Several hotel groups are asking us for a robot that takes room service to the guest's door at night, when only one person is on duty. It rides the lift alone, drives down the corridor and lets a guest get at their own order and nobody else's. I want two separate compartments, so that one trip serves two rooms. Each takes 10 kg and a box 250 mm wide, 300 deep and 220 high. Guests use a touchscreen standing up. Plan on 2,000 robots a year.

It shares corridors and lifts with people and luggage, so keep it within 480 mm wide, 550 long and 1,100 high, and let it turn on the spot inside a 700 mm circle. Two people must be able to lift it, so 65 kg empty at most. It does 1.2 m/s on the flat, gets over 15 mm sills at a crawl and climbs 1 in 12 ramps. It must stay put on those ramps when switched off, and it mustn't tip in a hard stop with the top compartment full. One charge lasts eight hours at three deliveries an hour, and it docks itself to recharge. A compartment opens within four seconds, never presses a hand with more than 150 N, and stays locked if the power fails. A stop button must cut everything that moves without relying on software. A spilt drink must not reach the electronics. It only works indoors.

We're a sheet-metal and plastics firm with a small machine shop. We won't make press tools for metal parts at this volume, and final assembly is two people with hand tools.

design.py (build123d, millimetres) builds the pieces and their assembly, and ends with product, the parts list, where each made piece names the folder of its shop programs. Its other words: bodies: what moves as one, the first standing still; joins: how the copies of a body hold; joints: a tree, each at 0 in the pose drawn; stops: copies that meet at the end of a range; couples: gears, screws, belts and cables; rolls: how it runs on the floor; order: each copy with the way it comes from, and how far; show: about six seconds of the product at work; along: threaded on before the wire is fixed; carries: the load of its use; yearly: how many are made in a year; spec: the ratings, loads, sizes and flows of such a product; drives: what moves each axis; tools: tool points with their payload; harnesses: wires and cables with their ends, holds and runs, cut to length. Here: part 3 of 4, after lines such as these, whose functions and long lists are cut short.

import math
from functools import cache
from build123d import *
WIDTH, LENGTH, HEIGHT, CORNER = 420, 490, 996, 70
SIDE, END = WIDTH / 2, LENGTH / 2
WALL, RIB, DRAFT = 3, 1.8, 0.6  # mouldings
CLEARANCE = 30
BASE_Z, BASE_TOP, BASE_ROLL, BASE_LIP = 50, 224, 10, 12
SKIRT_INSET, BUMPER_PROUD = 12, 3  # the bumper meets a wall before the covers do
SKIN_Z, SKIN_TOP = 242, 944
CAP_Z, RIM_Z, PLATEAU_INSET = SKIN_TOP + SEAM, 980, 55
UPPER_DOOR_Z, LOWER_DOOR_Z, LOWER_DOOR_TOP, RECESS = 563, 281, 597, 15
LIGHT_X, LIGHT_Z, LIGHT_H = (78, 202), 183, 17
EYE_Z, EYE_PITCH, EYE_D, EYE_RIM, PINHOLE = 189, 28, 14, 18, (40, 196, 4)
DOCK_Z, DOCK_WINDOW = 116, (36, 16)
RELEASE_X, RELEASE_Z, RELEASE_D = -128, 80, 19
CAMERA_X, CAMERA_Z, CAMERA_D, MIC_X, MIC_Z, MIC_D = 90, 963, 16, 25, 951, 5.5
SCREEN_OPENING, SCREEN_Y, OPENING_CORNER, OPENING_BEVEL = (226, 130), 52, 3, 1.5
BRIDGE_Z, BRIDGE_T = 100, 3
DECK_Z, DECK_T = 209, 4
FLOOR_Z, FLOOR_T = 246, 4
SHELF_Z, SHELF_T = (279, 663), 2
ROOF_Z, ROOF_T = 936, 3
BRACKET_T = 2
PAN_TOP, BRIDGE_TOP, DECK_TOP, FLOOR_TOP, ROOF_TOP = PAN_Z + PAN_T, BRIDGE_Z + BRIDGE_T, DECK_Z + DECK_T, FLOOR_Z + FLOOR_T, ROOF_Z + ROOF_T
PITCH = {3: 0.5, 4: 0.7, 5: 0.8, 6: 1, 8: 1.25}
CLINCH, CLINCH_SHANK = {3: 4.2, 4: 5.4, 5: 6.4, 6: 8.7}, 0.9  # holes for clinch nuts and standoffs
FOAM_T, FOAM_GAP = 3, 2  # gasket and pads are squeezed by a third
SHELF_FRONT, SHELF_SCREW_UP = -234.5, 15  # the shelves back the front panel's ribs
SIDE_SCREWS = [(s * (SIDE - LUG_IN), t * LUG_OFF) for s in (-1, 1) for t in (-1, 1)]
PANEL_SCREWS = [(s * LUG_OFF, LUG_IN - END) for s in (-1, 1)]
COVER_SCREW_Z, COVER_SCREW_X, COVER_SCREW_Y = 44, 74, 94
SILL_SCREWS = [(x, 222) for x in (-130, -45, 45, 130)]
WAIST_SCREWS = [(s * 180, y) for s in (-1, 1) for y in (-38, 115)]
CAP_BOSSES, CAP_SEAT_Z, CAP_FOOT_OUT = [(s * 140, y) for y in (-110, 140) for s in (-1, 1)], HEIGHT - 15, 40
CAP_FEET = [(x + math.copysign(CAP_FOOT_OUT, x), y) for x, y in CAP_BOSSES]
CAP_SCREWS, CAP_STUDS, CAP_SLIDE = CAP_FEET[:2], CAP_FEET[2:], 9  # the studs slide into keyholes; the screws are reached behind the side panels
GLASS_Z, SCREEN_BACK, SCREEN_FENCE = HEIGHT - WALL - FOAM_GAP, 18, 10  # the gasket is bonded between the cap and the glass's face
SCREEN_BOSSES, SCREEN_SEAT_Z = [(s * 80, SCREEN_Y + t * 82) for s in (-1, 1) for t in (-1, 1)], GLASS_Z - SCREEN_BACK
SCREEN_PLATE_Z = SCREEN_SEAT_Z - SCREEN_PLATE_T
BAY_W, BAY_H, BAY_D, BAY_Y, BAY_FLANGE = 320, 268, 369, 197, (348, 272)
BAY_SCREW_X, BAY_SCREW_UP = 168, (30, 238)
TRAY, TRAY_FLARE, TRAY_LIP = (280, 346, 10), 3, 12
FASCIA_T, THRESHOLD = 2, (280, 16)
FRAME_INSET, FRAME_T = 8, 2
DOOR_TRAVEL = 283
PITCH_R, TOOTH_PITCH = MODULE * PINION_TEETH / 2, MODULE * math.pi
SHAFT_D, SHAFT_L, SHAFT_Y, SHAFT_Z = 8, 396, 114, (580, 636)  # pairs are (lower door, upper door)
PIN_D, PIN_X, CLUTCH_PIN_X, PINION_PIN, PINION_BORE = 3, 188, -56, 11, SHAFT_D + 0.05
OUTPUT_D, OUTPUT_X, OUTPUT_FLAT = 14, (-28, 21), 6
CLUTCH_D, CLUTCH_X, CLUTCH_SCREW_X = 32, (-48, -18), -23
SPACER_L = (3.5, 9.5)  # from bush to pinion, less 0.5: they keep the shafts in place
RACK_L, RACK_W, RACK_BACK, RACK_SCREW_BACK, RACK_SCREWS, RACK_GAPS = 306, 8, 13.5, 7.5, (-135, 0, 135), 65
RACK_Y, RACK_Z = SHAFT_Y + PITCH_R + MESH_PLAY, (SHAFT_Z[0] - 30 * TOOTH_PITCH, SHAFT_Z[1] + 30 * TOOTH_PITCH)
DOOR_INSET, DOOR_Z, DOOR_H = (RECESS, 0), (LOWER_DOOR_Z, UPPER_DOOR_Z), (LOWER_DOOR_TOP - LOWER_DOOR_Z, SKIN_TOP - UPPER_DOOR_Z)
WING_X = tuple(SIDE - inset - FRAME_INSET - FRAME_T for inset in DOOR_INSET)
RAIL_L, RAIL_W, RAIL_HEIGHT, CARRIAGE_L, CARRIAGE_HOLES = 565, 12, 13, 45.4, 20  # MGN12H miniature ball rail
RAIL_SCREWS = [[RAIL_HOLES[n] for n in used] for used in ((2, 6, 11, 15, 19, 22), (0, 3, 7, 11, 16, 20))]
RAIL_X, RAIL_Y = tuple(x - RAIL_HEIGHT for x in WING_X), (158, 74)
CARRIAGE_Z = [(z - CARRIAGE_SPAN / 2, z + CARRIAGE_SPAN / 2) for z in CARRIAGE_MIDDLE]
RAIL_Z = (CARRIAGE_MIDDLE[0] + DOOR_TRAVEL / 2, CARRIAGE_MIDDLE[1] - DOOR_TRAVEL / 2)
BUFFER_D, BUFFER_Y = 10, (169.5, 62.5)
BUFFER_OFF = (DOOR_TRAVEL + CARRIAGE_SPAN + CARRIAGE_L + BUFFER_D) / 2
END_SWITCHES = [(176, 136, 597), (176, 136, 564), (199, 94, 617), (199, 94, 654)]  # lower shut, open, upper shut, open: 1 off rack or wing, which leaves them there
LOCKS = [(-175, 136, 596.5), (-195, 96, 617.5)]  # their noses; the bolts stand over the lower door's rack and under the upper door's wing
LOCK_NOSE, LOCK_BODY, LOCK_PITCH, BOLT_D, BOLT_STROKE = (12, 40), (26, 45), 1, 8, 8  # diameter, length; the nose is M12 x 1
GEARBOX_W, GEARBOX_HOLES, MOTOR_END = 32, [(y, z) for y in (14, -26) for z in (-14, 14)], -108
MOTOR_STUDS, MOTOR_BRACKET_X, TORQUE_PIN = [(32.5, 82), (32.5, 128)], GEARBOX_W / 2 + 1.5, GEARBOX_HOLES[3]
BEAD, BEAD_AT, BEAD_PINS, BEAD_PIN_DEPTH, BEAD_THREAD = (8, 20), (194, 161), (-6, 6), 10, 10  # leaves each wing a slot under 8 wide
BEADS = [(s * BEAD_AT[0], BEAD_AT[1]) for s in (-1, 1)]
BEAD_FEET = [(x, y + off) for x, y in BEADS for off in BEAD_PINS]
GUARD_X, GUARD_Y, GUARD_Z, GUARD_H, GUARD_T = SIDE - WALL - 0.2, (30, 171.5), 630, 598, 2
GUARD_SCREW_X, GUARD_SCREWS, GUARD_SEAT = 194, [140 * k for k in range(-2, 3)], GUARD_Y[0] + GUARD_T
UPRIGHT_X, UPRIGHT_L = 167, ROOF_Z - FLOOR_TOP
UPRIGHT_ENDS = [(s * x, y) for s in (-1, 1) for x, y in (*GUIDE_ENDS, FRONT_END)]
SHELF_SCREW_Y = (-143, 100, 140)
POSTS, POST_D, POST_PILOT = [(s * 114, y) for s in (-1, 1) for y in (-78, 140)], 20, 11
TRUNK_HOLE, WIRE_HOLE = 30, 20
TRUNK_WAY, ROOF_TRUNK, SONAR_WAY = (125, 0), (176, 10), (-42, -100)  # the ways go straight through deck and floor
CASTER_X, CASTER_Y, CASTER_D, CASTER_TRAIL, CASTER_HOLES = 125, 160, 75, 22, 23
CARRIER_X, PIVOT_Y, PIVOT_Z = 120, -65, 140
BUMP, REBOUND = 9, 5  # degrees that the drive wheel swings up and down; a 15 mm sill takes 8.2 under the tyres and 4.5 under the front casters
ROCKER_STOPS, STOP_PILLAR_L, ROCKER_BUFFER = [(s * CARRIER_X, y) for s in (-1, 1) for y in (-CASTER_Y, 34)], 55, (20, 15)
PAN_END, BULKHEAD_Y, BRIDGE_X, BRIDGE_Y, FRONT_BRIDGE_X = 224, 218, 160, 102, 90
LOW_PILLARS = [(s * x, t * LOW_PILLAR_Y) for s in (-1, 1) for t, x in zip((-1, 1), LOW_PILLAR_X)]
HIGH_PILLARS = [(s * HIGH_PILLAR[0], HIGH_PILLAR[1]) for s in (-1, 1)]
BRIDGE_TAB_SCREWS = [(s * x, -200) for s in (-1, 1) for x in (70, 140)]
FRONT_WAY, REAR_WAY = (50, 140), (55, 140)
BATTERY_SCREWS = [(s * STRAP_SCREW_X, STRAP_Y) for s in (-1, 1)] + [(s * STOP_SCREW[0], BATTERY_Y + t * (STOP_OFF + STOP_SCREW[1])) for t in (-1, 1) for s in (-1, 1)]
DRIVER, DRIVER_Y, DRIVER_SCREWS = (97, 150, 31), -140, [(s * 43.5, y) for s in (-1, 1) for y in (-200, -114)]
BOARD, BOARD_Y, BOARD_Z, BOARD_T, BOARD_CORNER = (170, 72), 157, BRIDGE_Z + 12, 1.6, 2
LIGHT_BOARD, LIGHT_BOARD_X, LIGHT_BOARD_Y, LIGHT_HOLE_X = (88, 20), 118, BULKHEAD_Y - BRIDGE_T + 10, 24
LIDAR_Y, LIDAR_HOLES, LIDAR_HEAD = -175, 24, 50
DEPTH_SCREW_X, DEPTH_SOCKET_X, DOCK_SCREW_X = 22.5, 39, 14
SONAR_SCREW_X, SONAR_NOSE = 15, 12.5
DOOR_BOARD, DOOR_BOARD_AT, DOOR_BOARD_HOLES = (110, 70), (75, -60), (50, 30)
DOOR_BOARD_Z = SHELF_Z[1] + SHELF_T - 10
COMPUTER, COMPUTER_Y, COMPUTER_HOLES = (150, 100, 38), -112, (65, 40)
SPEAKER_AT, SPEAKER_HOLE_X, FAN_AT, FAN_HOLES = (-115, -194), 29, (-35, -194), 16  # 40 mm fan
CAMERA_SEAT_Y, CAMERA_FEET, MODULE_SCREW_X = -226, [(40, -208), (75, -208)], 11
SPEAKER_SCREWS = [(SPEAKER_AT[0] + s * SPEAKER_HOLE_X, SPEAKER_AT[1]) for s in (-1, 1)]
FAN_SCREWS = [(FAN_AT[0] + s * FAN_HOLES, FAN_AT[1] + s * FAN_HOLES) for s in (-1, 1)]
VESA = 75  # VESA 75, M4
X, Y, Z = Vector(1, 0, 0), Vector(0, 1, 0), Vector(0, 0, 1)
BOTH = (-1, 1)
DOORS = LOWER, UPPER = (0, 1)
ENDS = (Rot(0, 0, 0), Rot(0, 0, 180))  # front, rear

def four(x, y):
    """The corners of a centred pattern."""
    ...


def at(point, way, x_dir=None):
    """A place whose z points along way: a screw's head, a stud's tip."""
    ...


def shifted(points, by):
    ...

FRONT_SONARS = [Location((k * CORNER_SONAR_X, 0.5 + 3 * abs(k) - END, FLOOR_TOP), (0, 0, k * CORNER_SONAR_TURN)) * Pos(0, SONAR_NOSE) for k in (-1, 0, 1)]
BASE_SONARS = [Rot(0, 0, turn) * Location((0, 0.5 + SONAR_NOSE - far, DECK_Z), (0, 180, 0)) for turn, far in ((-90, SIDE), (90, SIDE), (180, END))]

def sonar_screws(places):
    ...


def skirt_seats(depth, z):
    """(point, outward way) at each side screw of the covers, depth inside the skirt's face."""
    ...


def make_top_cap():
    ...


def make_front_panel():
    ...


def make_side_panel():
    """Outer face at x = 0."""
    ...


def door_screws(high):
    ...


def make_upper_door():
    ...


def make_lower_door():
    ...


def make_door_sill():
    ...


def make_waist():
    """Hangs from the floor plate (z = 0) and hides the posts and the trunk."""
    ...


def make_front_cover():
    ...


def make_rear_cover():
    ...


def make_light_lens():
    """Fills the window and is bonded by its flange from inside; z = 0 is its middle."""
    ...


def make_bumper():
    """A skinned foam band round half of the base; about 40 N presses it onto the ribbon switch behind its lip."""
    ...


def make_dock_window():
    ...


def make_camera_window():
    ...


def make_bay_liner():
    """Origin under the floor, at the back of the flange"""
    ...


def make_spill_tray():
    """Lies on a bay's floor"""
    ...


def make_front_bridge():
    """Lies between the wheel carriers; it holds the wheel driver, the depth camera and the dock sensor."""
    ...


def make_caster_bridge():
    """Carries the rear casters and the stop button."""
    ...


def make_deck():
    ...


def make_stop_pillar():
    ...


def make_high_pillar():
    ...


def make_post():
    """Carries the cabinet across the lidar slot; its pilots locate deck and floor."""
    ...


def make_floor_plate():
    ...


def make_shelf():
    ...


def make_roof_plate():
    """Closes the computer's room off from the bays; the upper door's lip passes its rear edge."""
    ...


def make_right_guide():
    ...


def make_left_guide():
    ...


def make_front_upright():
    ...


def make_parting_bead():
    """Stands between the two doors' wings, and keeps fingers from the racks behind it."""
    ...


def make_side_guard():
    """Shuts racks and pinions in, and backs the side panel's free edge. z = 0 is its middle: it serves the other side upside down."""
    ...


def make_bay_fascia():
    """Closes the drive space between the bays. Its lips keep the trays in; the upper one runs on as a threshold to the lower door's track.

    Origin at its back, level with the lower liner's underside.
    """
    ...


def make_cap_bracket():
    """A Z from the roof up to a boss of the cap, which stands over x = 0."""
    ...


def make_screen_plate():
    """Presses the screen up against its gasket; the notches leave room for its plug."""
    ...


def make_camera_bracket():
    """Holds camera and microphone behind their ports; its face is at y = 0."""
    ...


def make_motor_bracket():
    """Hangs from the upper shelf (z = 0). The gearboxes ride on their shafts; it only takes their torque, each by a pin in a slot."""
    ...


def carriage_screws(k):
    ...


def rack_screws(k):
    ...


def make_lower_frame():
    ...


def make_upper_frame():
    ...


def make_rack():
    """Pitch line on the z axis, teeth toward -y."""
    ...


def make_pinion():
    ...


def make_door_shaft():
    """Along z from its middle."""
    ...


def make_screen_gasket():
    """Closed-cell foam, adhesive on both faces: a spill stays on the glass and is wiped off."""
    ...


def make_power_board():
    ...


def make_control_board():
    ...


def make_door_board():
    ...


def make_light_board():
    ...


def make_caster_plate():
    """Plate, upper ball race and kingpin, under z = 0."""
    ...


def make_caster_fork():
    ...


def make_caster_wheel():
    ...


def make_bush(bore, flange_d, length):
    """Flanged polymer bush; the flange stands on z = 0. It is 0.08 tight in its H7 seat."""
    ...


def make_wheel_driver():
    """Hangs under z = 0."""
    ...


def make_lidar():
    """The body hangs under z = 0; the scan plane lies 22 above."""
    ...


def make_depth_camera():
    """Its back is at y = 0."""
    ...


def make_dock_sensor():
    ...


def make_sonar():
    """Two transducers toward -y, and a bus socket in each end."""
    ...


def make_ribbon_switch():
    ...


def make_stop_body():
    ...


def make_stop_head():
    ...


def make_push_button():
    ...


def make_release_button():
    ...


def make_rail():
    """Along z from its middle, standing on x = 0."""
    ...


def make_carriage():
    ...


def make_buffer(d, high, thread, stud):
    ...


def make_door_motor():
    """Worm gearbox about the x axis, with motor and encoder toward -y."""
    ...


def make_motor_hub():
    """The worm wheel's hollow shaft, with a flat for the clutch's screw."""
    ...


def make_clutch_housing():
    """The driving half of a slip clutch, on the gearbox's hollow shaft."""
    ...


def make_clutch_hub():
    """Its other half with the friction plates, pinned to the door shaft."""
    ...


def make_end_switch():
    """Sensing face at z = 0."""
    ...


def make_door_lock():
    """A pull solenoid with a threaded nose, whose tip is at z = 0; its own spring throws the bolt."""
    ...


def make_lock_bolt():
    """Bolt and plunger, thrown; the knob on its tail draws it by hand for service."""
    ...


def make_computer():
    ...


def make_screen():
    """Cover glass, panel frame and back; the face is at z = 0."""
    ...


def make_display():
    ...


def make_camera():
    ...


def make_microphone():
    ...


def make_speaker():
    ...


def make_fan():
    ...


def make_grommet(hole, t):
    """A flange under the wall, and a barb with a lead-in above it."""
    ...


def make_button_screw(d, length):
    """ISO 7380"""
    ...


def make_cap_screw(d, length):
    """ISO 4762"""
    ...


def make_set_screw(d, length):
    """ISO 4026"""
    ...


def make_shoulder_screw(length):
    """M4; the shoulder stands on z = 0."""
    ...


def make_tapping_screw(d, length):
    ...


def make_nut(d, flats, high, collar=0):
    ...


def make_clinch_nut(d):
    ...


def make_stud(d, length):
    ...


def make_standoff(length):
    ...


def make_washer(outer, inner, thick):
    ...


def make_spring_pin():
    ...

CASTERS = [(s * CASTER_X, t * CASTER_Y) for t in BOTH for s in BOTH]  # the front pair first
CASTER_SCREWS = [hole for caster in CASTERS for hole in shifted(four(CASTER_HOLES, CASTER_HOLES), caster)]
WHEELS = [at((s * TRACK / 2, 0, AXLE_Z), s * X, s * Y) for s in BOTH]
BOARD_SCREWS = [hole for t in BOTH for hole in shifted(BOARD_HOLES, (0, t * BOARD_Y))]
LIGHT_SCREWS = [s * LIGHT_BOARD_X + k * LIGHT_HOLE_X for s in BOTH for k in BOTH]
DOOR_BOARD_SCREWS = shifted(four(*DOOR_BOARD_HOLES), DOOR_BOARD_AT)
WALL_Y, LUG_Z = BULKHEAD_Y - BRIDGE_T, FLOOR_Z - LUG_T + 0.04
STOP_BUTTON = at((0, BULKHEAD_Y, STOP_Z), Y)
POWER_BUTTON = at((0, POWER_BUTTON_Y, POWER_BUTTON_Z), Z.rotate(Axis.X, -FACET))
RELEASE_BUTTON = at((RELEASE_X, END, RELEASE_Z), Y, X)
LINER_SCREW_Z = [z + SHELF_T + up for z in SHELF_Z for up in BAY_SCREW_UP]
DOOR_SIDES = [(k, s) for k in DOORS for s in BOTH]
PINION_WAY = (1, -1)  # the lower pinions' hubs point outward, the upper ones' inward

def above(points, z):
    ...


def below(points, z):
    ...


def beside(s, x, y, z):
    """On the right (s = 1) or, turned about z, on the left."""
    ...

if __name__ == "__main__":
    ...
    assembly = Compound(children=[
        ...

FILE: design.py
        *[p * make_button_screw(4, 8) for p in above(BATTERY_SCREWS, PAN_TOP + BRACKET_T)],  # Battery screw

        Location((0, 0, BRIDGE_Z)) * make_front_bridge(),  # Front bridge-1
        Location((0, 0, BRIDGE_Z), (0, 0, 180)) * make_caster_bridge(),  # Caster bridge-1
        *[p * make_clinch_nut(6) for p in above(CASTER_SCREWS[8:], BRIDGE_TOP)],  # Caster nut
        *[p * make_caster_plate() for p in above(CASTERS, BRIDGE_Z)],  # Caster plate
        *[p * make_caster_fork() for p in above(CASTERS, BRIDGE_Z)],  # Caster fork
        *[at((x, y + CASTER_TRAIL, CASTER_D / 2), X) * make_caster_wheel() for x, y in CASTERS],  # Caster wheel
        *[p * make_button_screw(6, 12) for p in below(CASTER_SCREWS, BRIDGE_Z - 2.5)],  # Caster screw
        *[p * make_high_pillar() for p in above(HIGH_PILLARS, BRIDGE_TOP)],  # High pillar
        *[p * make_button_screw(6, 12) for p in below(HIGH_PILLARS, BRIDGE_Z) + above(LOW_PILLARS, BRIDGE_TOP)],  # Bridge screw
        *[p * make_standoff(12) for p in above(BOARD_SCREWS, BRIDGE_Z)],  # Board standoff
        Location((0, -BOARD_Y, BOARD_Z)) * make_control_board(),  # Control board-1
        Location((0, BOARD_Y, BOARD_Z)) * make_power_board(),  # Power board-1
        *[p * make_button_screw(3, 6) for p in above(BOARD_SCREWS, BOARD_Z + BOARD_T) + below(DOOR_BOARD_SCREWS, DOOR_BOARD_Z - BOARD_T)],  # Board screw
        *[end * at((x, -WALL_Y, LIGHT_Z), -Y) * make_standoff(10) for end in ENDS for x in LIGHT_SCREWS],  # Short standoff
        *[end * at((s * LIGHT_BOARD_X, -LIGHT_BOARD_Y, LIGHT_Z), -Y, X) * make_light_board() for end in ENDS for s in BOTH],  # Light board
        *[end * at((x, -LIGHT_BOARD_Y - BOARD_T, LIGHT_Z), -Y) * make_button_screw(3, 6) for end in ENDS for x in LIGHT_SCREWS],  # Light screw
        at((FRONT_WAY[0], -BULKHEAD_Y, FRONT_WAY[1]), Y) * make_grommet(WIRE_HOLE, BRIDGE_T),  # Bridge grommet-1
        at((-REAR_WAY[0], BULKHEAD_Y, REAR_WAY[1]), -Y) * make_grommet(TRUNK_HOLE, BRIDGE_T),  # Battery grommet-1
        Location((0, DRIVER_Y, BRIDGE_Z)) * make_wheel_driver(),  # Wheel driver-1
        *[p * make_clinch_nut(4) for p in above(DRIVER_SCREWS, BRIDGE_TOP)],  # Driver nut
        *[p * make_button_screw(4, 10) for p in below(DRIVER_SCREWS, BRIDGE_Z - 3)],  # Driver screw
        Location((0, -BULKHEAD_Y, EYE_Z)) * make_depth_camera(),  # Depth camera-1
        Location((0, -BULKHEAD_Y, DOCK_Z)) * make_dock_sensor(),  # Dock sensor-1
        *[at((s * x, -WALL_Y, z), Y) * make_button_screw(3, 8) for x, z in ((DEPTH_SCREW_X, EYE_Z), (DOCK_SCREW_X, DOCK_Z + 2)) for s in BOTH],  # Sensor screw
        STOP_BUTTON * make_stop_body(),  # Stop switch-1
        STOP_BUTTON * make_stop_head(),  # Stop button-1
        STOP_BUTTON * Pos(0, 0, -BRIDGE_T - 5) * make_nut(22, 27, 5),  # Stop switch nut-1

        Location((0, 0, DECK_Z)) * make_deck(),  # Deck-1
        *[p * make_stop_pillar() for p in below(ROCKER_STOPS, DECK_Z)],  # Stop pillar
        *[p * make_buffer(*ROCKER_BUFFER, 6, 10) for p in below(ROCKER_STOPS, DECK_Z - STOP_PILLAR_L)],  # Carrier buffer
        *[p * make_button_screw(6, 12) for p in above(ROCKER_STOPS + HIGH_PILLARS, DECK_TOP)],  # Deck screw
        *[end * p * make_clinch_nut(5) for end in ENDS for p in below(BRIDGE_TAB_SCREWS, DECK_Z - BRIDGE_T)],  # Tab nut
        *[end * p * make_button_screw(5, 10) for end in ENDS for p in above(BRIDGE_TAB_SCREWS, DECK_TOP)],  # Tab screw
        Location((0, LIDAR_Y, DECK_Z)) * make_lidar(),  # Lidar-1
        *[p * make_button_screw(3, 8) for p in above(shifted(four(LIDAR_HOLES, LIDAR_HOLES), (0, LIDAR_Y)), DECK_TOP)],  # Lidar screw
        *[p * make_sonar() for p in FRONT_SONARS + BASE_SONARS],  # Ultrasonic sensor
        *[p * make_button_screw(3, 8) for p in below(sonar_screws(FRONT_SONARS), FLOOR_Z) + above(sonar_screws(BASE_SONARS), DECK_TOP)],  # Sonar screw
        *[p * make_post() for p in above(POSTS, DECK_TOP - 3)],  # Post
        *[p * make_washer(16, 8.4, 1.6) for p in below(POSTS, DECK_Z) + above(POSTS, FLOOR_TOP)],  # Post washer
        *[p * make_cap_screw(8, 16) for p in below(POSTS, DECK_Z - 1.6) + above(POSTS, FLOOR_TOP + 1.6)],  # Post screw
        *[Location((*TRUNK_WAY, z)) * make_grommet(TRUNK_HOLE, DECK_T) for z in (DECK_Z, FLOOR_Z)],  # Trunk grommet
        *[Location((*SONAR_WAY, z)) * make_grommet(WIRE_HOLE, DECK_T) for z in (DECK_Z, FLOOR_Z)],  # Sonar grommet

        Location((0, 0, FLOOR_Z)) * make_floor_plate(),  # Floor plate-1
        Location((0, 0, FLOOR_Z)) * make_waist(),  # Waist-1
        *[p * make_clinch_nut(4) for p in above(WAIST_SCREWS, FLOOR_TOP)],  # Waist nut
        *[p * make_button_screw(4, 10) for p in below(WAIST_SCREWS, FLOOR_Z - WALL)],  # Waist screw
        *[p * make_clinch_nut(3) for p in above(SIDE_SCREWS + PANEL_SCREWS, FLOOR_TOP)],  # Side nut
        Location((0, 0, SKIN_Z)) * make_door_sill(),  # Door sill-1
        *[p * make_tapping_screw(3.5, 13) for p in below(SILL_SCREWS, FLOOR_Z)],  # Sill screw
        Location((0, 0, FLOOR_TOP)) * make_left_guide(),  # Left guide-1
        Location((0, 0, FLOOR_TOP)) * make_right_guide(),  # Right guide-1
        Location((0, 0, ROOF_Z), (0, 180, 0)) * make_front_upright(),  # Front upright-1
        Location((0, 0, FLOOR_TOP)) * make_front_upright(),  # Front upright-2
        *[p * make_button_screw(5, 12) for p in below(UPRIGHT_ENDS, FLOOR_Z) + above(UPRIGHT_ENDS, ROOF_TOP)],  # Upright screw
        *[Location((0, 0, z)) * make_shelf() for z in SHELF_Z],  # Shelf
        *[at((s * (UPRIGHT_X - SHELF_T), y, SHELF_Z[k] + SHELF_SCREW_UP), -s * X) * make_button_screw(4, 8) for k, s in DOOR_SIDES for y in SHELF_SCREW_Y],  # Shelf screw
        Location((0, 0, ROOF_Z)) * make_roof_plate(),  # Roof plate-1
        Location((*ROOF_TRUNK, ROOF_Z)) * make_grommet(TRUNK_HOLE, ROOF_T),  # Roof grommet-1

        *[beside(s, RAIL_X[k], RAIL_Y[k], RAIL_Z[k]) * make_rail() for k, s in DOOR_SIDES],  # Rail
        *[beside(s, RAIL_X[k], RAIL_Y[k], z) * make_carriage() for k, s in DOOR_SIDES for z in CARRIAGE_Z[k]],  # Carriage
        *[at((s * (RAIL_X[k] + 3.5), RAIL_Y[k], RAIL_Z[k] + z), s * X) * make_cap_screw(3, 8) for k, s in DOOR_SIDES for z in RAIL_SCREWS[k]],  # Rail screw
        *[at((s * RAIL_X[k], BUFFER_Y[k], RAIL_Z[k] + t * BUFFER_OFF), s * X) * make_buffer(BUFFER_D, 10, 4, 5) for k, s in DOOR_SIDES for t in BOTH],  # Door buffer
        *[at((s * RAIL_X[0], SHAFT_Y, SHAFT_Z[k]), s * X) * make_bush(SHAFT_D, 15, 6) for k, s in DOOR_SIDES],  # Shaft bush
        *[at(face, X) * make_end_switch() for face in END_SWITCHES],  # End sensor
        *[at((UPRIGHT_X, y, z), -X, Y) * make_nut(8, 13, 4) for _, y, z in END_SWITCHES],  # End sensor nut
        *[at(nose, -X) * make_door_lock() for nose in LOCKS],  # Door lock
        *[at(nose, -X) * make_lock_bolt() for nose in LOCKS],  # Lock bolt
        *[at((-UPRIGHT_X, y, z), X, Z) * make_nut(LOCK_NOSE[0], 18, 6) for _, y, z in LOCKS],  # Lock nut
        *[p * make_stud(4, 12) for p in below(MOTOR_STUDS, SHELF_Z[1] + SHELF_T)],  # Bracket stud
        *[p * make_nut(4, 7, 3.2, 1.8) for p in below(MOTOR_STUDS, SHELF_Z[1] - 2)],  # Bracket nut
        Location((MOTOR_BRACKET_X, SHAFT_Y, SHELF_Z[1])) * make_motor_bracket(),  # Motor bracket-1
        *[Location((0, SHAFT_Y, z)) * make_door_motor() for z in SHAFT_Z],  # Door motor
        *[Location((0, SHAFT_Y, z)) * make_motor_hub() for z in SHAFT_Z],  # Door motor output
        *[at((GEARBOX_W / 2, SHAFT_Y + TORQUE_PIN[0], z + TORQUE_PIN[1]), X) * make_shoulder_screw(5) for z in SHAFT_Z],  # Gearbox screw
        *[Location((0, SHAFT_Y, z)) * make_clutch_housing() for z in SHAFT_Z],  # Clutch housing
        *[Location((0, SHAFT_Y, z)) * make_clutch_hub() for z in SHAFT_Z],  # Clutch hub
        *[at((CLUTCH_SCREW_X, SHAFT_Y + OUTPUT_FLAT + 10, z), Y) * make_set_screw(4, 10) for z in SHAFT_Z],  # Clutch screw
        *[at((0, SHAFT_Y, z), X, Y) * make_door_shaft() for z in SHAFT_Z],  # Door shaft
        *[at((s * (PIN_X - PINION_WAY[k] * PINION_PIN), SHAFT_Y, SHAFT_Z[k]), s * PINION_WAY[k] * X, Y) * make_pinion() for k, s in DOOR_SIDES],  # Pinion
        *[at((s * (RAIL_X[0] + 1.5), SHAFT_Y, SHAFT_Z[LOWER]), s * X) * make_washer(14, SHAFT_D + 0.2, SPACER_L[LOWER]) for s in BOTH],  # Short spacer
        *[at((s * (RAIL_X[0] + 1.5), SHAFT_Y, SHAFT_Z[UPPER]), s * X) * make_washer(14, SHAFT_D + 0.2, SPACER_L[UPPER]) for s in BOTH],  # Long spacer
        *[Location((s * PIN_X, SHAFT_Y, SHAFT_Z[k] - 7)) * make_spring_pin() for k, s in DOOR_SIDES],  # Roll pin
        *[at((CLUTCH_PIN_X, SHAFT_Y - 7, z), Y) * make_spring_pin() for z in SHAFT_Z],  # Roll pin
        *[p * make_standoff(10) for p in below(DOOR_BOARD_SCREWS, SHELF_Z[1] + SHELF_T)],  # Short standoff
        at((*DOOR_BOARD_AT, DOOR_BOARD_Z), -Z, X) * make_door_board(),  # Door board-1
        Location((0, 0, LOWER_DOOR_Z), (0, 0, 180)) * make_lower_door(),  # Lower door-1
        Location((0, 0, UPPER_DOOR_Z), (0, 0, 180)) * make_upper_door(),  # Upper door-1
        Location((0, 0, LOWER_DOOR_Z)) * make_lower_frame(),  # Lower frame-1
        Location((0, 0, UPPER_DOOR_Z)) * make_upper_frame(),  # Upper frame-1
        *[at((x, END - SIDE + WING_X[k], DOOR_Z[k] + z), -Y) * make_tapping_screw(2.9, 8) for k in DOORS for x, z in door_screws(DOOR_H[k])],  # Door screw
        *[Location((s * (WING_X[k] - RACK_W / 2), RACK_Y, RACK_Z[k])) * make_rack() for k, s in DOOR_SIDES],  # Rack
        *[at((s * (WING_X[k] + FRAME_T), y, z), s * X) * make_button_screw(3, 8) for k, s in DOOR_SIDES for y, z in rack_screws(k)],  # Rack screw
        *[at((s * (WING_X[k] + FRAME_T), y, z), s * X) * make_button_screw(3, 5) for k, s in DOOR_SIDES for y, z in carriage_screws(k)],  # Carriage screw
        *[Location((0, BAY_Y, z + SHELF_T)) * make_bay_liner() for z in SHELF_Z],  # Bay liner
        Location((0, BAY_Y + WALL, SHELF_Z[0] + SHELF_T)) * make_bay_fascia(),  # Bay fascia-1
        *[at((s * BAY_SCREW_X, BAY_Y + WALL + t, z), Y) * make_button_screw(4, 10) for z, t in zip(LINER_SCREW_Z, (FASCIA_T, FASCIA_T, FASCIA_T, 0)) for s in BOTH],  # Liner screw
        *[p * make_parting_bead() for p in above(BEADS, FLOOR_TOP)],  # Parting bead
        *[p * make_spring_pin() for p in below(BEAD_FEET, FLOOR_TOP + BEAD_PIN_DEPTH)],  # Bead pin
        *[p * make_button_screw(4, 10) for p in above(BEADS, ROOF_TOP)],  # Bead screw
        *[Location((0, 0, GUARD_Z), (0, turn, 0)) * make_side_guard() for turn in (180, 0)],  # Side guard
        *[at((s * GUARD_SCREW_X, GUARD_Y[0], GUARD_Z + z), -Y) * make_button_screw(4, 8) for s in BOTH for z in GUARD_SCREWS],  # Guard screw
        *[Location((0, BAY_Y - BAY_D / 2 + 6, z + SHELF_T + WALL)) * make_spill_tray() for z in SHELF_Z],  # Spill tray

        Location((0, COMPUTER_Y, ROOF_TOP)) * make_computer(),  # Computer-1
        Location((0, CAMERA_SEAT_Y, ROOF_TOP)) * make_camera_bracket(),  # Camera bracket-1
        *[p * make_button_screw(4, 8) for p in below(shifted(four(*COMPUTER_HOLES), (0, COMPUTER_Y)) + CAMERA_FEET, ROOF_Z)],  # Roof screw
        Location((CAMERA_X, CAMERA_SEAT_Y, CAMERA_Z)) * make_camera(),  # Camera-1
        Location((MIC_X, CAMERA_SEAT_Y, MIC_Z)) * make_microphone(),  # Microphone-1
        *[at((x + s * MODULE_SCREW_X, CAMERA_SEAT_Y + 2, z), Y) * make_button_screw(3, 6) for x, z in ((CAMERA_X, CAMERA_Z), (MIC_X, MIC_Z + 3)) for s in BOTH],  # Camera screw
        Location((*SPEAKER_AT, ROOF_TOP)) * make_speaker(),  # Speaker-1
        Location((*FAN_AT, ROOF_TOP)) * make_fan(),  # Fan-1
        *[p * make_button_screw(3, 8) for p in below(SPEAKER_SCREWS + FAN_SCREWS, ROOF_Z)],  # Speaker screw
        Location((0, 0, CAP_Z)) * make_top_cap(),  # Top cap-1
        at((CAMERA_X, 0.25 - END, CAMERA_Z), Y) * make_camera_window(),  # Camera window-1
        Location((0, SCREEN_Y, HEIGHT - WALL - FOAM_T)) * make_screen_gasket(),  # Screen gasket-1
        Location((0, SCREEN_Y, GLASS_Z)) * make_screen(),  # Touchscreen-1
        Location((0, SCREEN_Y, GLASS_Z)) * make_display(),  # Display-1
        Location((0, SCREEN_Y, SCREEN_PLATE_Z)) * make_screen_plate(),  # Screen plate-1
        *[p * make_button_screw(4, 10) for p in below(shifted(four(VESA / 2, VESA / 2), (0, SCREEN_Y)), SCREEN_PLATE_Z)],  # Screen screw
        *[Location((x, y, ROOF_TOP), (0, 0, 180 if x > 0 else 0)) * make_cap_bracket() for x, y in CAP_BOSSES],  # Cap bracket
        *[p * make_clinch_nut(4) for p in above(CAP_FEET + CAMERA_FEET, ROOF_TOP + BRACKET_T)],  # Foot nut
        *[p * make_tapping_screw(3.5, 13) for p in below(SCREEN_BOSSES, SCREEN_PLATE_Z) + below(CAP_BOSSES, CAP_SEAT_Z - 2)],  # Boss screw
        POWER_BUTTON * make_push_button(),  # Power button-1
        *[p * make_shoulder_screw(4.5) for p in below(CAP_STUDS, ROOF_TOP + BRACKET_T - CLINCH_SHANK)],  # Cap stud
        *[p * make_button_screw(4, 8) for p in below(CAP_SCREWS, ROOF_Z)],  # Cap screw

        Location((0, 0, SKIN_Z)) * make_front_panel(),  # Front panel-1
        *[p * make_button_screw(3, 10) for p in below(PANEL_SCREWS, LUG_Z)],  # Panel screw
        *[beside(s, SIDE, 0, SKIN_Z) * make_side_panel() for s in BOTH],  # Side panel
        *[p * make_button_screw(3, 10) for p in below(SIDE_SCREWS, LUG_Z)],  # Side screw
        Location((0, 0, BASE_Z)) * make_front_cover(),  # Front cover-1
        Location((0, 0, BASE_Z), (0, 0, 180)) * make_rear_cover(),  # Rear cover-1
        *[end * Location((0, 0, LIGHT_Z), (0, turn, 0)) * make_light_lens() for end in ENDS for turn in (0, 180)],  # Light lens
        *[end * Location((0, 0, CLEARANCE)) * make_ribbon_switch() for end in ENDS],  # Ribbon switch
        *[end * Location((0, 0, CLEARANCE)) * make_bumper() for end in ENDS],  # Bumper
        at((0, -END, DOCK_Z), Y, X) * make_dock_window(),  # Dock window-1
        RELEASE_BUTTON * make_release_button(),  # Release button-1
        RELEASE_BUTTON * Location((0, 0, -WALL - 3), (0, 0, 30)) * make_nut(RELEASE_D, 22, 3),  # Release nut-1
        POWER_BUTTON * Pos(0, 0, -WALL - 2.5) * make_nut(12, 15, 2.5),  # Button nut-1
        *[end * at((s * COVER_SCREW_X, SKIRT_INSET - END, COVER_SCREW_Z), -Y) * make_button_screw(4, 10) for end in ENDS for s in BOTH],  # Cover screw
        *[at(seat, out) * make_button_screw(4, 10) for seat, out in skirt_seats(0, COVER_SCREW_Z)],  # Cover screw
    ])


# ---- Parts list

WHITE, BLACK = "#f2f2f0 paint", "black plastic"
ALUMINIUM, GALVANISED = "aluminium 5052-H32", "galvanised steel DX51D"
MADE = [
    ("ABS V0", WHITE, ["Top cap", "Front panel", "Side panel", "Upper door", "Lower door", "Door sill"]),
    ("PC-ABS V0", WHITE, ["Front cover", "Rear cover"]),
    ("ABS V0", "white plastic", ["Waist", "Bay liner"]),
    ("PC-ABS V0", BLACK, ["Charge shoe"]),
    ("PP", "dark grey plastic", ["Spill tray"]),
    ("PC", "#8fb4ff plastic", ["Light lens"]),
    ("acrylic", "#16161c plastic", ["Dock window"]),  # a black grade that passes infrared
    ("acrylic", "#24242a plastic", ["Camera window"]),  # smoked
    ("acetal (POM)", "white plastic", ["Pinion"]),
    ("foam", "black rubber", ["Bumper", "Screen gasket", "Battery pad"]),
    (GALVANISED, "zinc steel", ["Chassis pan", "Front bridge", "Caster bridge", "Battery strap", "Battery stop", "Motor bracket", "Cap bracket", "Camera bracket",
                                "Left cover bracket", "Right cover bracket"]),
    (ALUMINIUM, "black paint", ["Deck", "Floor plate", "Lower frame", "Upper frame"]),
    (ALUMINIUM, WHITE, ["Bay fascia"]),
    (ALUMINIUM, "aluminium", ["Shelf", "Roof plate", "Screen plate", "Side guard"]),
    ("aluminium 6063-T6", "aluminium", ["Left guide", "Right guide", "Front upright"]),
    ("aluminium 6063-T6", WHITE, ["Parting bead"]),
    ("aluminium 6061-T6", "aluminium", ["Wheel carrier", "Caster pad", "Pivot pillar", "Rack"]),
    ("structural steel S355", "zinc steel", ["Axle clamp"]),
    ("free-cutting steel 11SMnPb30", "zinc steel", ["Low pillar", "High pillar", "Stop pillar", "Post"]),
    ("free-cutting steel 11SMnPb30", "nickel", ["Pivot shaft"]),
    ("stainless steel 303", "stainless steel", ["Door shaft"]),
    ("brass C260", "nickel", ["Charge contact"]),
    ("FR4", "green plastic", ["Power board", "Control board", "Door board", "Light board"]),
]
STANDARD = {  # machine screws have a nylon locking patch, which their names leave out
    "ISO7380 M3x5": ["Carriage screw"], "ISO7380 M3x6": ["Board screw", "Light screw", "Camera screw"], "ISO7380 M3x10": ["Side screw", "Panel screw"],
    "ISO7380 M3x8": ["Sensor screw", "Lidar screw", "Sonar screw", "Rack screw", "Speaker screw"],
    "ISO7380 M4x8": ["Battery screw", "Shelf screw", "Guard screw", "Roof screw", "Cap screw"],
    "ISO7380 M4x10": ["Waist screw", "Driver screw", "Cover screw", "Liner screw", "Bead screw", "Screen screw", "Cover bracket screw"],
    "ISO7380 M5x10": ["Tab screw"], "ISO7380 M5x12": ["Upright screw"],
    "ISO7380 M6x12": ["Pan screw", "Bridge screw", "Deck screw", "Caster screw", "Pivot screw"], "ISO7380 M6x16": ["Pillar screw"],
    "ISO4762 M3x8": ["Rail screw"], "ISO4762 M6x20": ["Clamp screw"], "ISO4762 M6x25": ["Pad screw"], "ISO4762 M8x16": ["Post screw"], "ISO7089 M8": ["Post washer"],
    "ISO4026 M4x10": ["Clutch screw"], "ISO4026 M6x8": ["Pivot set screw"],
    "TAPPING 2.9x8": ["Door screw"], "TAPPING 2.9x9.5": ["Shoe screw"], "TAPPING 3.5x13": ["Sill screw", "Boss screw"],
    "ISO4032 M4": ["Contact nut"], "ISO10511 M4": ["Terminal nut", "Bracket nut"], "ISO4035 M8x1": ["End sensor nut"], "ISO4035 M12x1": ["Lock nut"],
    "CLINCH M3": ["Side nut"], "CLINCH M4": ["Cover nut", "Battery nut", "Driver nut", "Waist nut", "Foot nut"], "CLINCH M5": ["Tab nut"], "CLINCH M6": ["Caster nut"],
    "STANDOFF M3x10": ["Short standoff"], "STANDOFF M3x12": ["Board standoff"], "STUD M4x12": ["Bracket stud"], "STUD M4x30": ["Contact stud"],
}


def threads(points, way, d, depth, pitch=None, male=False):
    return [{"male": male, "d": d, "pitch": pitch or PITCH[d], "from": p, "to": Vector(p) + way * depth} for p in points]


def unit(name, grams, finish, material, tapped=()):
    return {"bought": name, "grams": grams, "finish": finish, "material": material, "threads": list(tapped)}


HUB_MOTOR = "hub servo motor 24 V 6 A 6 Nm, 173 mm tyre, encoder 4096, IP65, with spring-applied brake 6 Nm (10 W to lift, 2.5 W to hold)"
CASTER = "swivel castor 75 mm, polyurethane, 40 kg, plate 60 x 60"
BALL_RAIL = "linear guide MGN12H, rail 565 with two carriages"
GEARMOTOR = "worm gear motor 24 V 1.2 A, 100:1, 60 rpm, 1.5 Nm, hollow shaft 8, Hall encoder"
CLUTCH = "friction slip clutch, set to 1.3 Nm, bores 8 and 14"
LOCK = "locking solenoid 24 V 6 W, bolt 8, stroke 8, locked by its spring without power, 1000 N across the bolt, nose M12 x 1"
STOP = "emergency stop switch 22 mm, 27 high, 2 NC, 24 V 3 A, latching, twist release"
TOUCHSCREEN = "touchscreen 10.1 inch, USB-C 5 V 5 W"
ORIGIN = [(0, 0, 0)]
BOUGHT = {
    "Hub motor stator": unit(HUB_MOTOR, 1700, "copper", "steel C45"),
    "Hub motor rotor": unit(HUB_MOTOR, 1880, "black paint", "mild steel S235"),
    "Tyre": unit(HUB_MOTOR, 450, "black rubber", "rubber"),
    "Caster plate": unit(CASTER, 110, "zinc steel", "mild steel S235"),
    "Caster fork": unit(CASTER, 130, "blackened steel", "mild steel S235"),
    "Caster wheel": unit(CASTER, 120, BLACK, "PA6"),
    "Carrier bush": unit("polymer flange bush 16 x 18 x 12", 1.3, "dark grey plastic", "PA6"),
    "Pivot washer": unit("washer ISO 7094, 6.6 x 22 x 2", 5.4, "zinc steel", "mild steel S235"),
    "Carrier buffer": unit("rubber buffer 20 x 15 with M6 stud", 12, "black rubber", "rubber", threads(ORIGIN, -Z, 6, 10, male=True)),
    "Short spacer": unit("nylon spacer 8.2 x 14 x 3.5", 0.4, "white plastic", "PA6"),
    "Long spacer": unit("nylon spacer 8.2 x 14 x 9.5", 1.1, "white plastic", "PA6"),
    "Gearbox screw": unit("shoulder screw 5 x 5, M4", 2.4, "stainless steel", "stainless steel 304", threads(ORIGIN, -Z, 4, 6, male=True)),
    "Cap stud": unit("shoulder screw 5 x 4.5, M4", 2.3, "stainless steel", "stainless steel 304", threads(ORIGIN, -Z, 4, 6, male=True)),
    "Shaft bush": unit("polymer flange bush 8 x 10 x 6", 0.4, "dark grey plastic", "PA6"),
    "Battery": unit("lithium-ion battery pack 24 V 15 Ah with protection board (BMS), fuse, thermistor and pull handle", 2800, "#20406c paint", "aluminium 6063-T6"),
    "Wheel driver": unit("two-channel hub servo driver 24 V, 2 x 15 A, 30 A peak, CAN", 400, "black paint", "aluminium 6063-T6"),
    "Lidar": unit("2D lidar 25 m, USB-C 5 V 2 W", 190, BLACK, "PC", threads([(x, y, 0) for x, y in four(LIDAR_HOLES, LIDAR_HOLES)], -Z, 3, 7)),
    "Depth camera": unit("depth camera 0.4 to 2 m, USB-C 5 V 2.5 W", 80, BLACK, "aluminium A380", threads([(s * DEPTH_SCREW_X, 0, 0) for s in BOTH], -Y, 3, 7)),
    "Dock sensor": unit("infrared docking receiver 5 V", 15, BLACK, "ABS", threads([(s * DOCK_SCREW_X, 0, 2) for s in BOTH], -Y, 3, 7)),
    "Ultrasonic sensor": unit("ultrasonic range sensor 5 V, RS485", 22, BLACK, "ABS", threads([(s * SONAR_SCREW_X, 0, 0) for s in BOTH], Z, 3, 6)),
    "Ribbon switch": unit("self-adhesive ribbon switch 6 x 3.5, 790 long, 24 V 50 mA, with 8k2 end resistor", 25, "black rubber", "TPE"),
    "Stop switch": unit(STOP, 30, BLACK, "PA6", threads(ORIGIN, -Z, 22, 12, 1, True)),
    "Stop button": unit(STOP, 12, "#b01820 plastic", "PA6"),
    "Stop switch nut": unit("panel nut M22 x 1", 2, BLACK, "PA6", threads(ORIGIN, Z, 22, 5, 1)),
    "Power button": unit("latching push switch 12 mm, 24 V 1 A", 9, "#5a2024 paint", "aluminium 6061-T6", threads(ORIGIN, -Z, 12, 11, 0.75, True)),
    "Release button": unit("momentary push switch 19 mm, 2 NO, 24 V 3 A", 26, "dark grey paint", "aluminium 6061-T6", threads(ORIGIN, -Z, RELEASE_D, 12, 1, True)),
    "Release nut": unit("panel nut M19 x 1", 3.5, "nickel", "brass C360", threads(ORIGIN, Z, RELEASE_D, 3, 1)),
    "Button nut": unit("panel nut M12 x 0.75", 2, "nickel", "brass C360", threads(ORIGIN, Z, 12, 2.5, 0.75)),
    "Rail": unit(BALL_RAIL, 367, "steel", "bearing steel 100Cr6"),
    "Carriage": unit(BALL_RAIL, 54, "steel", "bearing steel 100Cr6", threads([(RAIL_HEIGHT, y, z) for y, z in four(CARRIAGE_HOLES / 2, CARRIAGE_HOLES / 2)], -X, 3, 3.5)),
    "Door buffer": unit("rubber buffer 10 x 10 with M4 stud", 2, "black rubber", "rubber", threads(ORIGIN, -Z, 4, 5, male=True)),
    **dict.fromkeys(["Roll pin", "Bead pin"], unit("spring pin ISO 8752 3 x 14", 0.5, "blackened steel", "spring steel")),
    "Door motor": unit(GEARMOTOR, 350, "zinc steel", "zinc", threads([(GEARBOX_W / 2, y, z) for y, z in GEARBOX_HOLES], -X, 4, 8)),
    "Door motor output": unit(GEARMOTOR, 60, "steel", "steel C45"),
    "Clutch housing": unit(CLUTCH, 55, "aluminium", "aluminium 6061-T6", threads([(CLUTCH_SCREW_X, CLUTCH_D / 2, 0)], -Y, 4, (CLUTCH_D - OUTPUT_D) / 2)),
    "Clutch hub": unit(CLUTCH, 55, "steel", "steel C45"),
    "End sensor": unit("inductive proximity sensor M8 x 1, 12 V, NPN, flush, 2 mm range on all metals", 14, "nickel", "brass C360", threads(ORIGIN, -Z, 8, 40, 1, True)),
    "Door lock": unit(LOCK, 140, "zinc steel", "mild steel S235", threads(ORIGIN, -Z, *LOCK_NOSE, LOCK_PITCH, True)),
    "Lock bolt": unit(LOCK, 45, "stainless steel", "stainless steel 420"),
    "Computer": unit("robot computer 12 V 15 W, six cores, CAN, with Wi-Fi, 4G and LoRa radios and aerials", 560, "dark grey paint", "aluminium 6063-T6",
                     threads([(x, y, 0) for x, y in four(*COMPUTER_HOLES)], Z, 4, 7)),
    "Touchscreen": unit(TOUCHSCREEN, 420, BLACK, "aluminium 6063-T6", threads([(x, y, -SCREEN_BACK) for x, y in four(VESA / 2, VESA / 2)], Z, 4, 8)),
    "Display": unit(TOUCHSCREEN, 70, "#58a4dc plastic", "glass"),
    "Camera": unit("camera module, USB 5 V 1 W", 10, BLACK, "ABS", threads([(s * MODULE_SCREW_X, 0, 0) for s in BOTH], -Y, 3, 6)),
    "Microphone": unit("microphone module", 6, BLACK, "ABS", threads([(s * MODULE_SCREW_X, 0, 3) for s in BOTH], -Y, 3, 6)),
    "Speaker": unit("boxed speaker 8 ohm 5 W", 70, BLACK, "ABS", threads([(s * SPEAKER_HOLE_X, 0, 0) for s in BOTH], Z, 3, 7)),
    "Fan": unit("fan 40 x 10, 12 V 1 W, M3 inserts", 14, BLACK, "PBT-GF30", threads([(x, y, 0) for x, y in four(FAN_HOLES, FAN_HOLES)], Z, 3, 10)),
    "Tie mount": unit("self-adhesive cable tie mount 19 x 19", 0.8, BLACK, "PA6"),
    "Bridge grommet": unit("rubber grommet, hole 20, wall 3", 2, "black rubber", "rubber"),
    "Sonar grommet": unit("rubber grommet, hole 20, wall 4", 2, "black rubber", "rubber"),
    "Trunk grommet": unit("rubber grommet, hole 30, wall 4", 3, "black rubber", "rubber"),
    **dict.fromkeys(["Battery grommet", "Roof grommet"], unit("rubber grommet, hole 30, wall 3", 3, "black rubber", "rubber")),
}
PIECES = {
    **{name: {"folder": name.lower().replace(" ", "_"), "material": material, "finish": finish} for material, finish, names in MADE for name in names},
    **{name: {"bought": size} for size, names in STANDARD.items() for name in names},
    **BOUGHT,
}


# ---- What moves

def lot(piece, count=1, k=0):
    """The names of the k-th lot of count copies."""
    return [f"{piece}-{k * count + i + 1}" for i in range(count)]


def each(k, *pieces):
    """The k-th copy of each piece."""
    return [f"{piece}-{k + 1}" for piece in pieces]


SIDES, LEVELS = ("left", "right"), ("lower", "upper")
DOOR_WAY, SPACERS = (1, -1), ("Short spacer", "Long spacer")
DOOR_TORQUE = 0.9  # N m
RACK_RATIO = PITCH_R * math.pi / 180  # mm a degree
SHAFT_TURN = DOOR_TRAVEL / RACK_RATIO
BODIES, JOINTS, STOPS, COUPLES, DRIVES = {"chassis": ["Chassis pan-1"]}, [], [], [], []
for k, (side, s) in enumerate(zip(SIDES, BOTH)):
    rocker, wheel = f"{side} suspension", f"{side} wheel"
    BODIES[rocker] = (each(k, "Wheel carrier", "Axle clamp", "Hub motor stator", "Caster pad", "Caster plate") + lot("Clamp screw", 4, k) + lot("Carrier bush", 2, k)
                      + lot("Pad screw", 2, k) + lot("Caster screw", 4, k))
    BODIES[wheel] = each(k, "Hub motor rotor", "Tyre")
    JOINTS += [{"name": rocker, "type": "hinge", "on": "chassis", "moves": rocker, "at": [s * CARRIER_X, PIVOT_Y, PIVOT_Z], "axis": X, "range": [-REBOUND, BUMP], "holds_by": "load"},
               {"name": wheel, "type": "hinge", "on": rocker, "moves": wheel, "at": WHEELS[k].position, "axis": X}]
    STOPS += [{"joint": rocker, "at": v, "between": each(k, "Wheel carrier") + each(2 * k + i, "Carrier buffer")} for i, v in enumerate((-REBOUND, BUMP))]
    DRIVES += [{"joint": wheel, "by": each(k, "Hub motor stator", "Hub motor rotor"), "rated": 6, "peak": 18, "speed": 960, "brake": True}]
for k, (x, y) in enumerate(CASTERS):
    swivel, wheel = f"caster {k + 1} swivel", f"caster {k + 1} wheel"
    BODIES[swivel], BODIES[wheel] = each(k, "Caster fork"), each(k, "Caster wheel")
    JOINTS += [{"name": swivel, "type": "hinge", "on": f"{SIDES[k]} suspension" if y < 0 else "chassis", "moves": swivel, "at": [x, y, BRIDGE_Z - 11], "axis": Z},
               {"name": wheel, "type": "hinge", "on": swivel, "moves": wheel, "at": [x, y + CASTER_TRAIL, CASTER_D / 2], "axis": X}]
for k, name in enumerate(LEVELS):
    slide, shaft, lock, title = f"{name} door", f"{name} door drive", f"{name} lock", name.title()
    travel, unlocked = sorted((0, DOOR_WAY[k] * DOOR_TRAVEL)), {lock: BOLT_STROKE}
    BODIES[lock] = each(k, "Lock bolt")
    BODIES[slide] = (each(0, f"{title} door", f"{title} frame") + lot("Door screw", 6, k) + lot("Rack", 2, k) + lot("Rack screw", 6, k)
                     + lot("Carriage", 4, k) + lot("Carriage screw", 16, k))
    BODIES[shaft] = (each(k, "Door shaft", "Door motor output", "Clutch housing", "Clutch hub", "Clutch screw") + lot("Pinion", 2, k) + lot(SPACERS[k], 2)
                     + lot("Roll pin", 2, k) + each(4 + k, "Roll pin"))
    JOINTS += [{"name": shaft, "type": "hinge", "on": "chassis", "moves": shaft, "at": [0, SHAFT_Y, SHAFT_Z[k]], "axis": X, "range": [v / RACK_RATIO for v in travel], "after": unlocked},
               {"name": slide, "type": "slide", "on": "chassis", "moves": slide, "at": [RAIL_X[k] + 5, RAIL_Y[k], CARRIAGE_Z[k][k]], "axis": Z, "range": travel, "after": unlocked},
               {"name": lock, "type": "slide", "on": "chassis", "moves": lock, "at": LOCKS[k], "axis": X, "range": [0, BOLT_STROKE]}]
    STOPS += [{"joint": lock, "at": v, "between": each(k, "Lock bolt", "Door lock")} for v in (0, BOLT_STROKE)]
    STOPS += [{"joint": slide, "at": v, "between": each(4 * k + i, "Carriage", "Door buffer")} for i, v in enumerate(travel)]
    COUPLES += [{"follows": slide, "drive": shaft, "ratio": RACK_RATIO, "between": each(2 * k, "Rack", "Pinion")}]
    # The door board limits the motor to 0.77 A, 60 N at the door, and turns it back when its current rises. It has no brake: the worm locks itself
    DRIVES += [{"joint": shaft, "by": each(k, "Door motor", "Door motor output"), "rated": DOOR_TORQUE, "peak": DOOR_TORQUE, "speed": 360, "brake": True},
               {"joint": lock, "by": each(k, "Door lock", "Lock bolt"), "rated": 2, "peak": 2, "speed": 100}]

BATTERY_HOLDERS, BRIDGES = ["Battery strap-1", *lot("Battery stop", 2)], ["Front bridge-1", "Caster bridge-1"]
COVER_BRACKETS = [f"{side.title()} cover bracket-1" for side in SIDES]
SKIRT_NUTS = [(nut, out) for nut, (_, out) in zip(lot("Cover nut", 4, 1), skirt_seats(0, 0))]  # front and rear in turn
JOINS = [
    *([a, "Chassis pan-1", "press"] for a in lot("Cover nut", 4) + [nut for nut, _ in SKIRT_NUTS[1::2]] + lot("Battery nut", 6)),
    *([a, b, "press"] for (a, _), b in zip(SKIRT_NUTS[::2], COVER_BRACKETS)),
    *([a, b, "glue"] for a, b in zip(lot("Battery pad", 3), BATTERY_HOLDERS)),
    *([a, "Front bridge-1", "press"] for a in lot("Driver nut", 4)),
    *([a, "Caster bridge-1", "press"] for a in lot("Caster nut", 8)),
    *([a, b, "press"] for a, b in zip(lot("Foot nut", 6), lot("Cap bracket", 4) + 2 * ["Camera bracket-1"])),
    *([a, b, "press"] for a, b in zip(lot("Contact stud", 2), lot("Charge contact", 2))),
    *([a, f"Wheel carrier-{k + 1}", "press"] for k in range(2) for a in lot("Carrier bush", 2, k)),
    *([a, f"Parting bead-{k + 1}", "press"] for k in range(2) for a in lot("Bead pin", 2, k)),
    *([a, b, "press"] for k, b in enumerate(BRIDGES) for a in lot("Tab nut", 4, k) + lot("Board standoff", 6, k) + lot("Short standoff", 4, k)),
    *([a, "Floor plate-1", "press"] for a in lot("Waist nut", 4) + lot("Side nut", 6)),
    *([a, "Shelf-2", "press"] for a in lot("Bracket stud", 2) + lot("Short standoff", 4, 2)),
    *([a, f"{SIDES[k % 2].title()} guide-1", "press"] for k, a in enumerate(lot("Shaft bush", 4))),
    *([a, f"Door shaft-{k + 1}", "press"] for k in DOORS for a in lot("Roll pin", 2, k) + each(4 + k, "Roll pin")),
    *([a, b, "snap"] for a, b in zip(each(0, "Bridge grommet", "Battery grommet"), BRIDGES)),
    *([a, b, "snap"] for grommet in ("Trunk grommet", "Sonar grommet") for a, b in zip(lot(grommet, 2), ("Deck-1", "Floor plate-1"))),
    ["Roof grommet-1", "Roof plate-1", "snap"],
    *([a, b, "glue"] for a, b in zip(lot("Tie mount", 6), ("Battery strap-1", "Deck-1", "Shelf-2", "Battery strap-1", "Shelf-2", "Shelf-2"))),
    *([a, cover, "glue"] for k, cover in enumerate(("Front cover-1", "Rear cover-1")) for a in lot("Light lens", 2, k) + each(k, "Ribbon switch", "Bumper")),
    ["Dock window-1", "Front cover-1", "glue"], ["Camera window-1", "Top cap-1", "glue"], ["Screen gasket-1", "Top cap-1", "glue"], ["Touchscreen-1", "Screen gasket-1", "glue"],
    *([*each(k, "Spill tray", "Bay liner"), "rests"] for k in DOORS),
]


# ---- Order of assembly

def put(copies, way=None, travel=30):
    copies = [copies] if isinstance(copies, str) else copies
    return {"put": copies} if way is None else {"put": copies, "from": way, "travel": travel}


def led(copies, *moves):
    """Brought in by several straight moves, listed from its place outward."""
    return {"put": copies, "path": list(moves)}

def both_sides(copies, travel=30, way=1):
    """The first half of the copies from the left, the rest from the right; way = -1: from the middle outward."""
    half = len(copies) // 2
    return [put(copies[:half], -way * X, travel), put(copies[half:], way * X, travel)]


def group(name, steps, way, travel, **words):
    """Built aside, then put in."""
    return [{"group": name, "steps": steps}, {**put(f"@{name}", way, travel), **words}]


def caster_unit(k):
    return [put(each(k, "Caster plate", "Caster fork", "Caster wheel"), -Z, 110), put(lot("Caster screw", 4, k), -Z, 120)]


def wheel_unit(k):
    """A carrier onto the pivot shaft, then its hub motor and its caster."""
    out = BOTH[k] * X
    carrier = [put(each(k, "Wheel carrier")), *both_sides(lot("Carrier bush", 2, k)), put(each(k, "Caster pad"), -Z, 50), put(lot("Pad screw", 2, k), Z)]
    return [*group(f"{SIDES[k]} carrier", carrier, out, 110), put(each(k, "Pivot washer"), out, 70), put(each(k, "Pivot screw"), out, 80),
            put(each(k, "Hub motor stator", "Hub motor rotor", "Tyre"), out, 110), put(each(k, "Axle clamp"), -Z, 90), put(lot("Clamp screw", 4, k), -Z, 100), *caster_unit(k)]


def cover_bracket_unit(k):
    """Lowered over the carrier once that is on its shaft."""
    nut, out = SKIRT_NUTS[2 * k]
    return [*group(f"{SIDES[k]} cover mount", [put(COVER_BRACKETS[k]), led([nut], -5 * out, -30 * Z)], Z, 180), put(lot("Cover bracket screw", 2, k), -Y)]


def battery_holder(k):
    """The strap or a stop. With the rear stop off, the battery is drawn out under the strap by its handle."""
    steps = [put(BATTERY_HOLDERS[k]), put(each(k, "Battery pad"), (-Z, Y, -Y)[k], 80)]
    return [*group(f"battery holder {k + 1}", steps, (Z, Z, Y)[k], 190), put(lot("Battery screw", 2, k), Z, 190)]


def bridge_unit(k, out, first, last):
    """The front one is slid back as it is lowered, so that the wheel driver passes under the pivot shaft."""
    name = ("front bridge", "rear bridge")[k]
    return [{"group": name, "steps": [
        put(BRIDGES[k]), led(lot("Tab nut", 4, k), -10 * Z, -120 * out), put(lot("Board standoff", 6, k), -Z), put(lot("Short standoff", 4, k), -out, 130),
        *first, put(lot("Light board", 2, k), out), put(lot("Light screw", 4, k), out),
        led(each(0, ("Control board", "Power board")[k]), 20 * Z, -100 * out), put(lot("Board screw", 6, k), Z, 110), *last]},
        led([f"@{name}"], *([15 * Z, 15 * out, 200 * Z], [220 * Z])[k])]


def door_unit(k, way, travel):
    title = LEVELS[k].title()
    return [*group(f"{LEVELS[k]} door unit", [
        put(f"{title} frame-1"), *both_sides(lot("Rack", 2, k), way=-1), *both_sides(lot("Rack screw", 6, k)),
        put(f"{title} door-1", Y, 90), put(lot("Door screw", 6, k), -Y, 200)], way, travel, aside={f"Lock bolt-{k + 1}": BOLT_STROKE * X}),
        *both_sides(lot("Carriage screw", 16, k))]


def cover_unit(k, out, fittings):
    return group(("front shell", "rear shell")[k], [
        put(("Front cover-1", "Rear cover-1")[k]), put(lot("Light lens", 2, k), -out, 260), *fittings,
        put(each(k, "Ribbon switch"), out, 260), put(each(k, "Bumper"), out, 260)], out, 280)


ORDER = [
    put("Chassis pan-1"), *(led(lot("Cover nut", 2, k), 10 * way, 30 * Z) for k, way in enumerate((Y, -Y))),
    *(led([nut], -10 * out, 30 * Z) for nut, out in SKIRT_NUTS[1::2]), put(lot("Battery nut", 6), -Z),
    *group("shoe", [
        put("Charge shoe-1"),
        *(step for k in range(2) for step in group(f"contact {k + 1}", [put(each(k, "Charge contact")), put(each(k, "Contact stud"), -Z, 40)], -Z, 40)),
        put(lot("Contact nut", 2), Z)], -Z, 40),
    put(lot("Shoe screw", 2), Z),
    *group("pivot", [put("Pivot shaft-1"), *both_sides(lot("Pivot pillar", 2), 60), put(lot("Pivot set screw", 2), Y)], Z, 40),
    put(lot("Low pillar", 4), Z), put(lot("Pan screw", 4) + lot("Pillar screw", 4), -Z),
    *wheel_unit(0), *wheel_unit(1), *cover_bracket_unit(0), *cover_bracket_unit(1),
    *battery_holder(0), *battery_holder(1), put("Battery-1", Y, 220), *battery_holder(2), put(["Tie mount-1", "Tie mount-4"], Z, 190),
    put(lot("Terminal nut", 2), Z),
    *bridge_unit(0, -Y, [put(lot("Driver nut", 4), Z), put(["Bridge grommet-1", "Depth camera-1", "Dock sensor-1"], -Y), put(lot("Sensor screw", 4), Y, 130)],
                 [put("Wheel driver-1", -Z), put(lot("Driver screw", 4), -Z, 50)]),
    *bridge_unit(1, Y, [put(lot("Caster nut", 8), Z), put("Battery grommet-1", Y)],
                 [put(["Stop switch-1", "Stop button-1"], Y, 60), put("Stop switch nut-1", -Y, 130), put(lot("High pillar", 2), Z, 120), put(lot("Bridge screw", 2), -Z),
                  *caster_unit(2), *caster_unit(3)]),
    put(lot("Bridge screw", 6)[2:], Z, 130),
    *group("deck", [
        put("Deck-1"), put([*each(0, "Trunk grommet", "Sonar grommet"), "Tie mount-2"], -Z), put(lot("Post", 4), Z), put(lot("Post washer", 4), -Z), put(lot("Post screw", 4), -Z),
        put(lot("Stop pillar", 4), -Z), put(lot("Deck screw", 4), Z, 60), put(lot("Carrier buffer", 4), -Z),
        put("Lidar-1", -Z, 50), put(lot("Lidar screw", 4), Z, 50), put(lot("Ultrasonic sensor", 3, 1), -Z, 50), put(lot("Sonar screw", 6, 1), Z, 50)], Z, 90),
    put(lot("Deck screw", 2, 2) + lot("Pillar screw", 4, 1) + lot("Tab screw", 8), Z, 60),
    *group("cabinet frame", [
        put("Floor plate-1"), put(lot("Waist nut", 4) + lot("Side nut", 6), Z), put(each(1, "Trunk grommet", "Sonar grommet"), -Z),
        put(["Left guide-1", "Right guide-1", *lot("Front upright", 2)], Z), put(lot("Upright screw", 6), -Z),
        put("Door sill-1", Y, 90), put(lot("Sill screw", 4), -Z), put(lot("Ultrasonic sensor", 3), -Y, 40), put(lot("Sonar screw", 6), -Z),
        put("Waist-1", -Z), put(lot("Waist screw", 4), -Z, 50)], Z, 60),
    put(lot("Post washer", 4, 1), Z, 700), put(lot("Post screw", 4, 1), Z, 720),
    put("Shelf-1", Z, 680), *both_sides(lot("Shelf screw", 6), way=-1),
    *(step for k in DOORS for step in (
        *both_sides(lot("Shaft bush", 2, k), 60), *(put(each(2 * k + i, "Rail") + lot("Carriage", 2, 2 * k + i), s * X, 60) for i, s in enumerate(BOTH)),
        *both_sides(lot("Rail screw", 12, k), 60), *both_sides(lot("Door buffer", 4, k), 7))),
    put(lot("End sensor", 4), X, 90), put(lot("End sensor nut", 4), -X, 50),
    *(step for k in DOORS for step in group(f"{LEVELS[k]} lock unit", [put(each(k, "Door lock", "Lock bolt")), put(each(k, "Lock nut"), -X, 50)], X, 45)),
    *group("drive shelf", [
        put("Shelf-2"), put(lot("Bracket stud", 2) + lot("Short standoff", 4, 2), Z, 40),
        *group("door motors", [
            put("Motor bracket-1"), *(put(each(k, "Door motor", "Door motor output"), -X, 60) for k in DOORS), put(lot("Gearbox screw", 2), X, 40),
            *(put(each(k, "Clutch housing", "Clutch hub"), -X, 60) for k in DOORS), put(lot("Clutch screw", 2), Y)], -Z, 40),
        put(lot("Bracket nut", 2), -Z, 120), put(["Door board-1", "Tie mount-3", "Tie mount-5", "Tie mount-6"], -Z, 120), put(lot("Board screw", 4, 3), -Z, 120)], Z, 400),
    *both_sides(lot("Shelf screw", 6, 1), way=-1),
    put(lot("Door shaft", 2), X, 420), put(lot("Roll pin", 2, 2), Y, 150),
    put(lot("Bay liner", 2), Y, 440), put("Bay fascia-1", Y, 60), put(lot("Liner screw", 8), Y, 60), led(lot("Spill tray", 2), (TRAY_LIP + 3) * Z, 420 * Y),
    *door_unit(LOWER, Z, 720),
    *(step for k in DOORS for step in (*both_sides(lot(SPACERS[k], 2), 50), *both_sides(lot("Pinion", 2, k), 50))),
    *(led(each(n, "Roll pin"), -25 * DOOR_WAY[k] * Z, 40 * s * X) for n, (k, s) in enumerate(DOOR_SIDES)),
    *door_unit(UPPER, Y, 200),
    *both_sides(lot("Side guard", 2)), put(lot("Guard screw", 10), -Y),
    *(step for k in range(2) for step in group(f"{SIDES[k]} bead", [put(each(k, "Parting bead")), put(lot("Bead pin", 2, k), -Z)], Z, 720)),
    *group("roof", [
        put("Roof plate-1"), put("Roof grommet-1", -Z), *group("camera mount", [put("Camera bracket-1"), put(lot("Foot nut", 2, 2), Z, 40)], Z, 30),
        put(["Camera-1", "Microphone-1"], -Y), put(lot("Camera screw", 4), Y), put(["Computer-1", "Speaker-1", "Fan-1"], Z, 50),
        put(lot("Roof screw", 6) + lot("Speaker screw", 4), -Z, 50)], Z, 40),
    put(lot("Bead screw", 2) + lot("Upright screw", 6, 1), Z, 60),
    put("Front panel-1", -Y, 90), put(lot("Panel screw", 2), -Z),
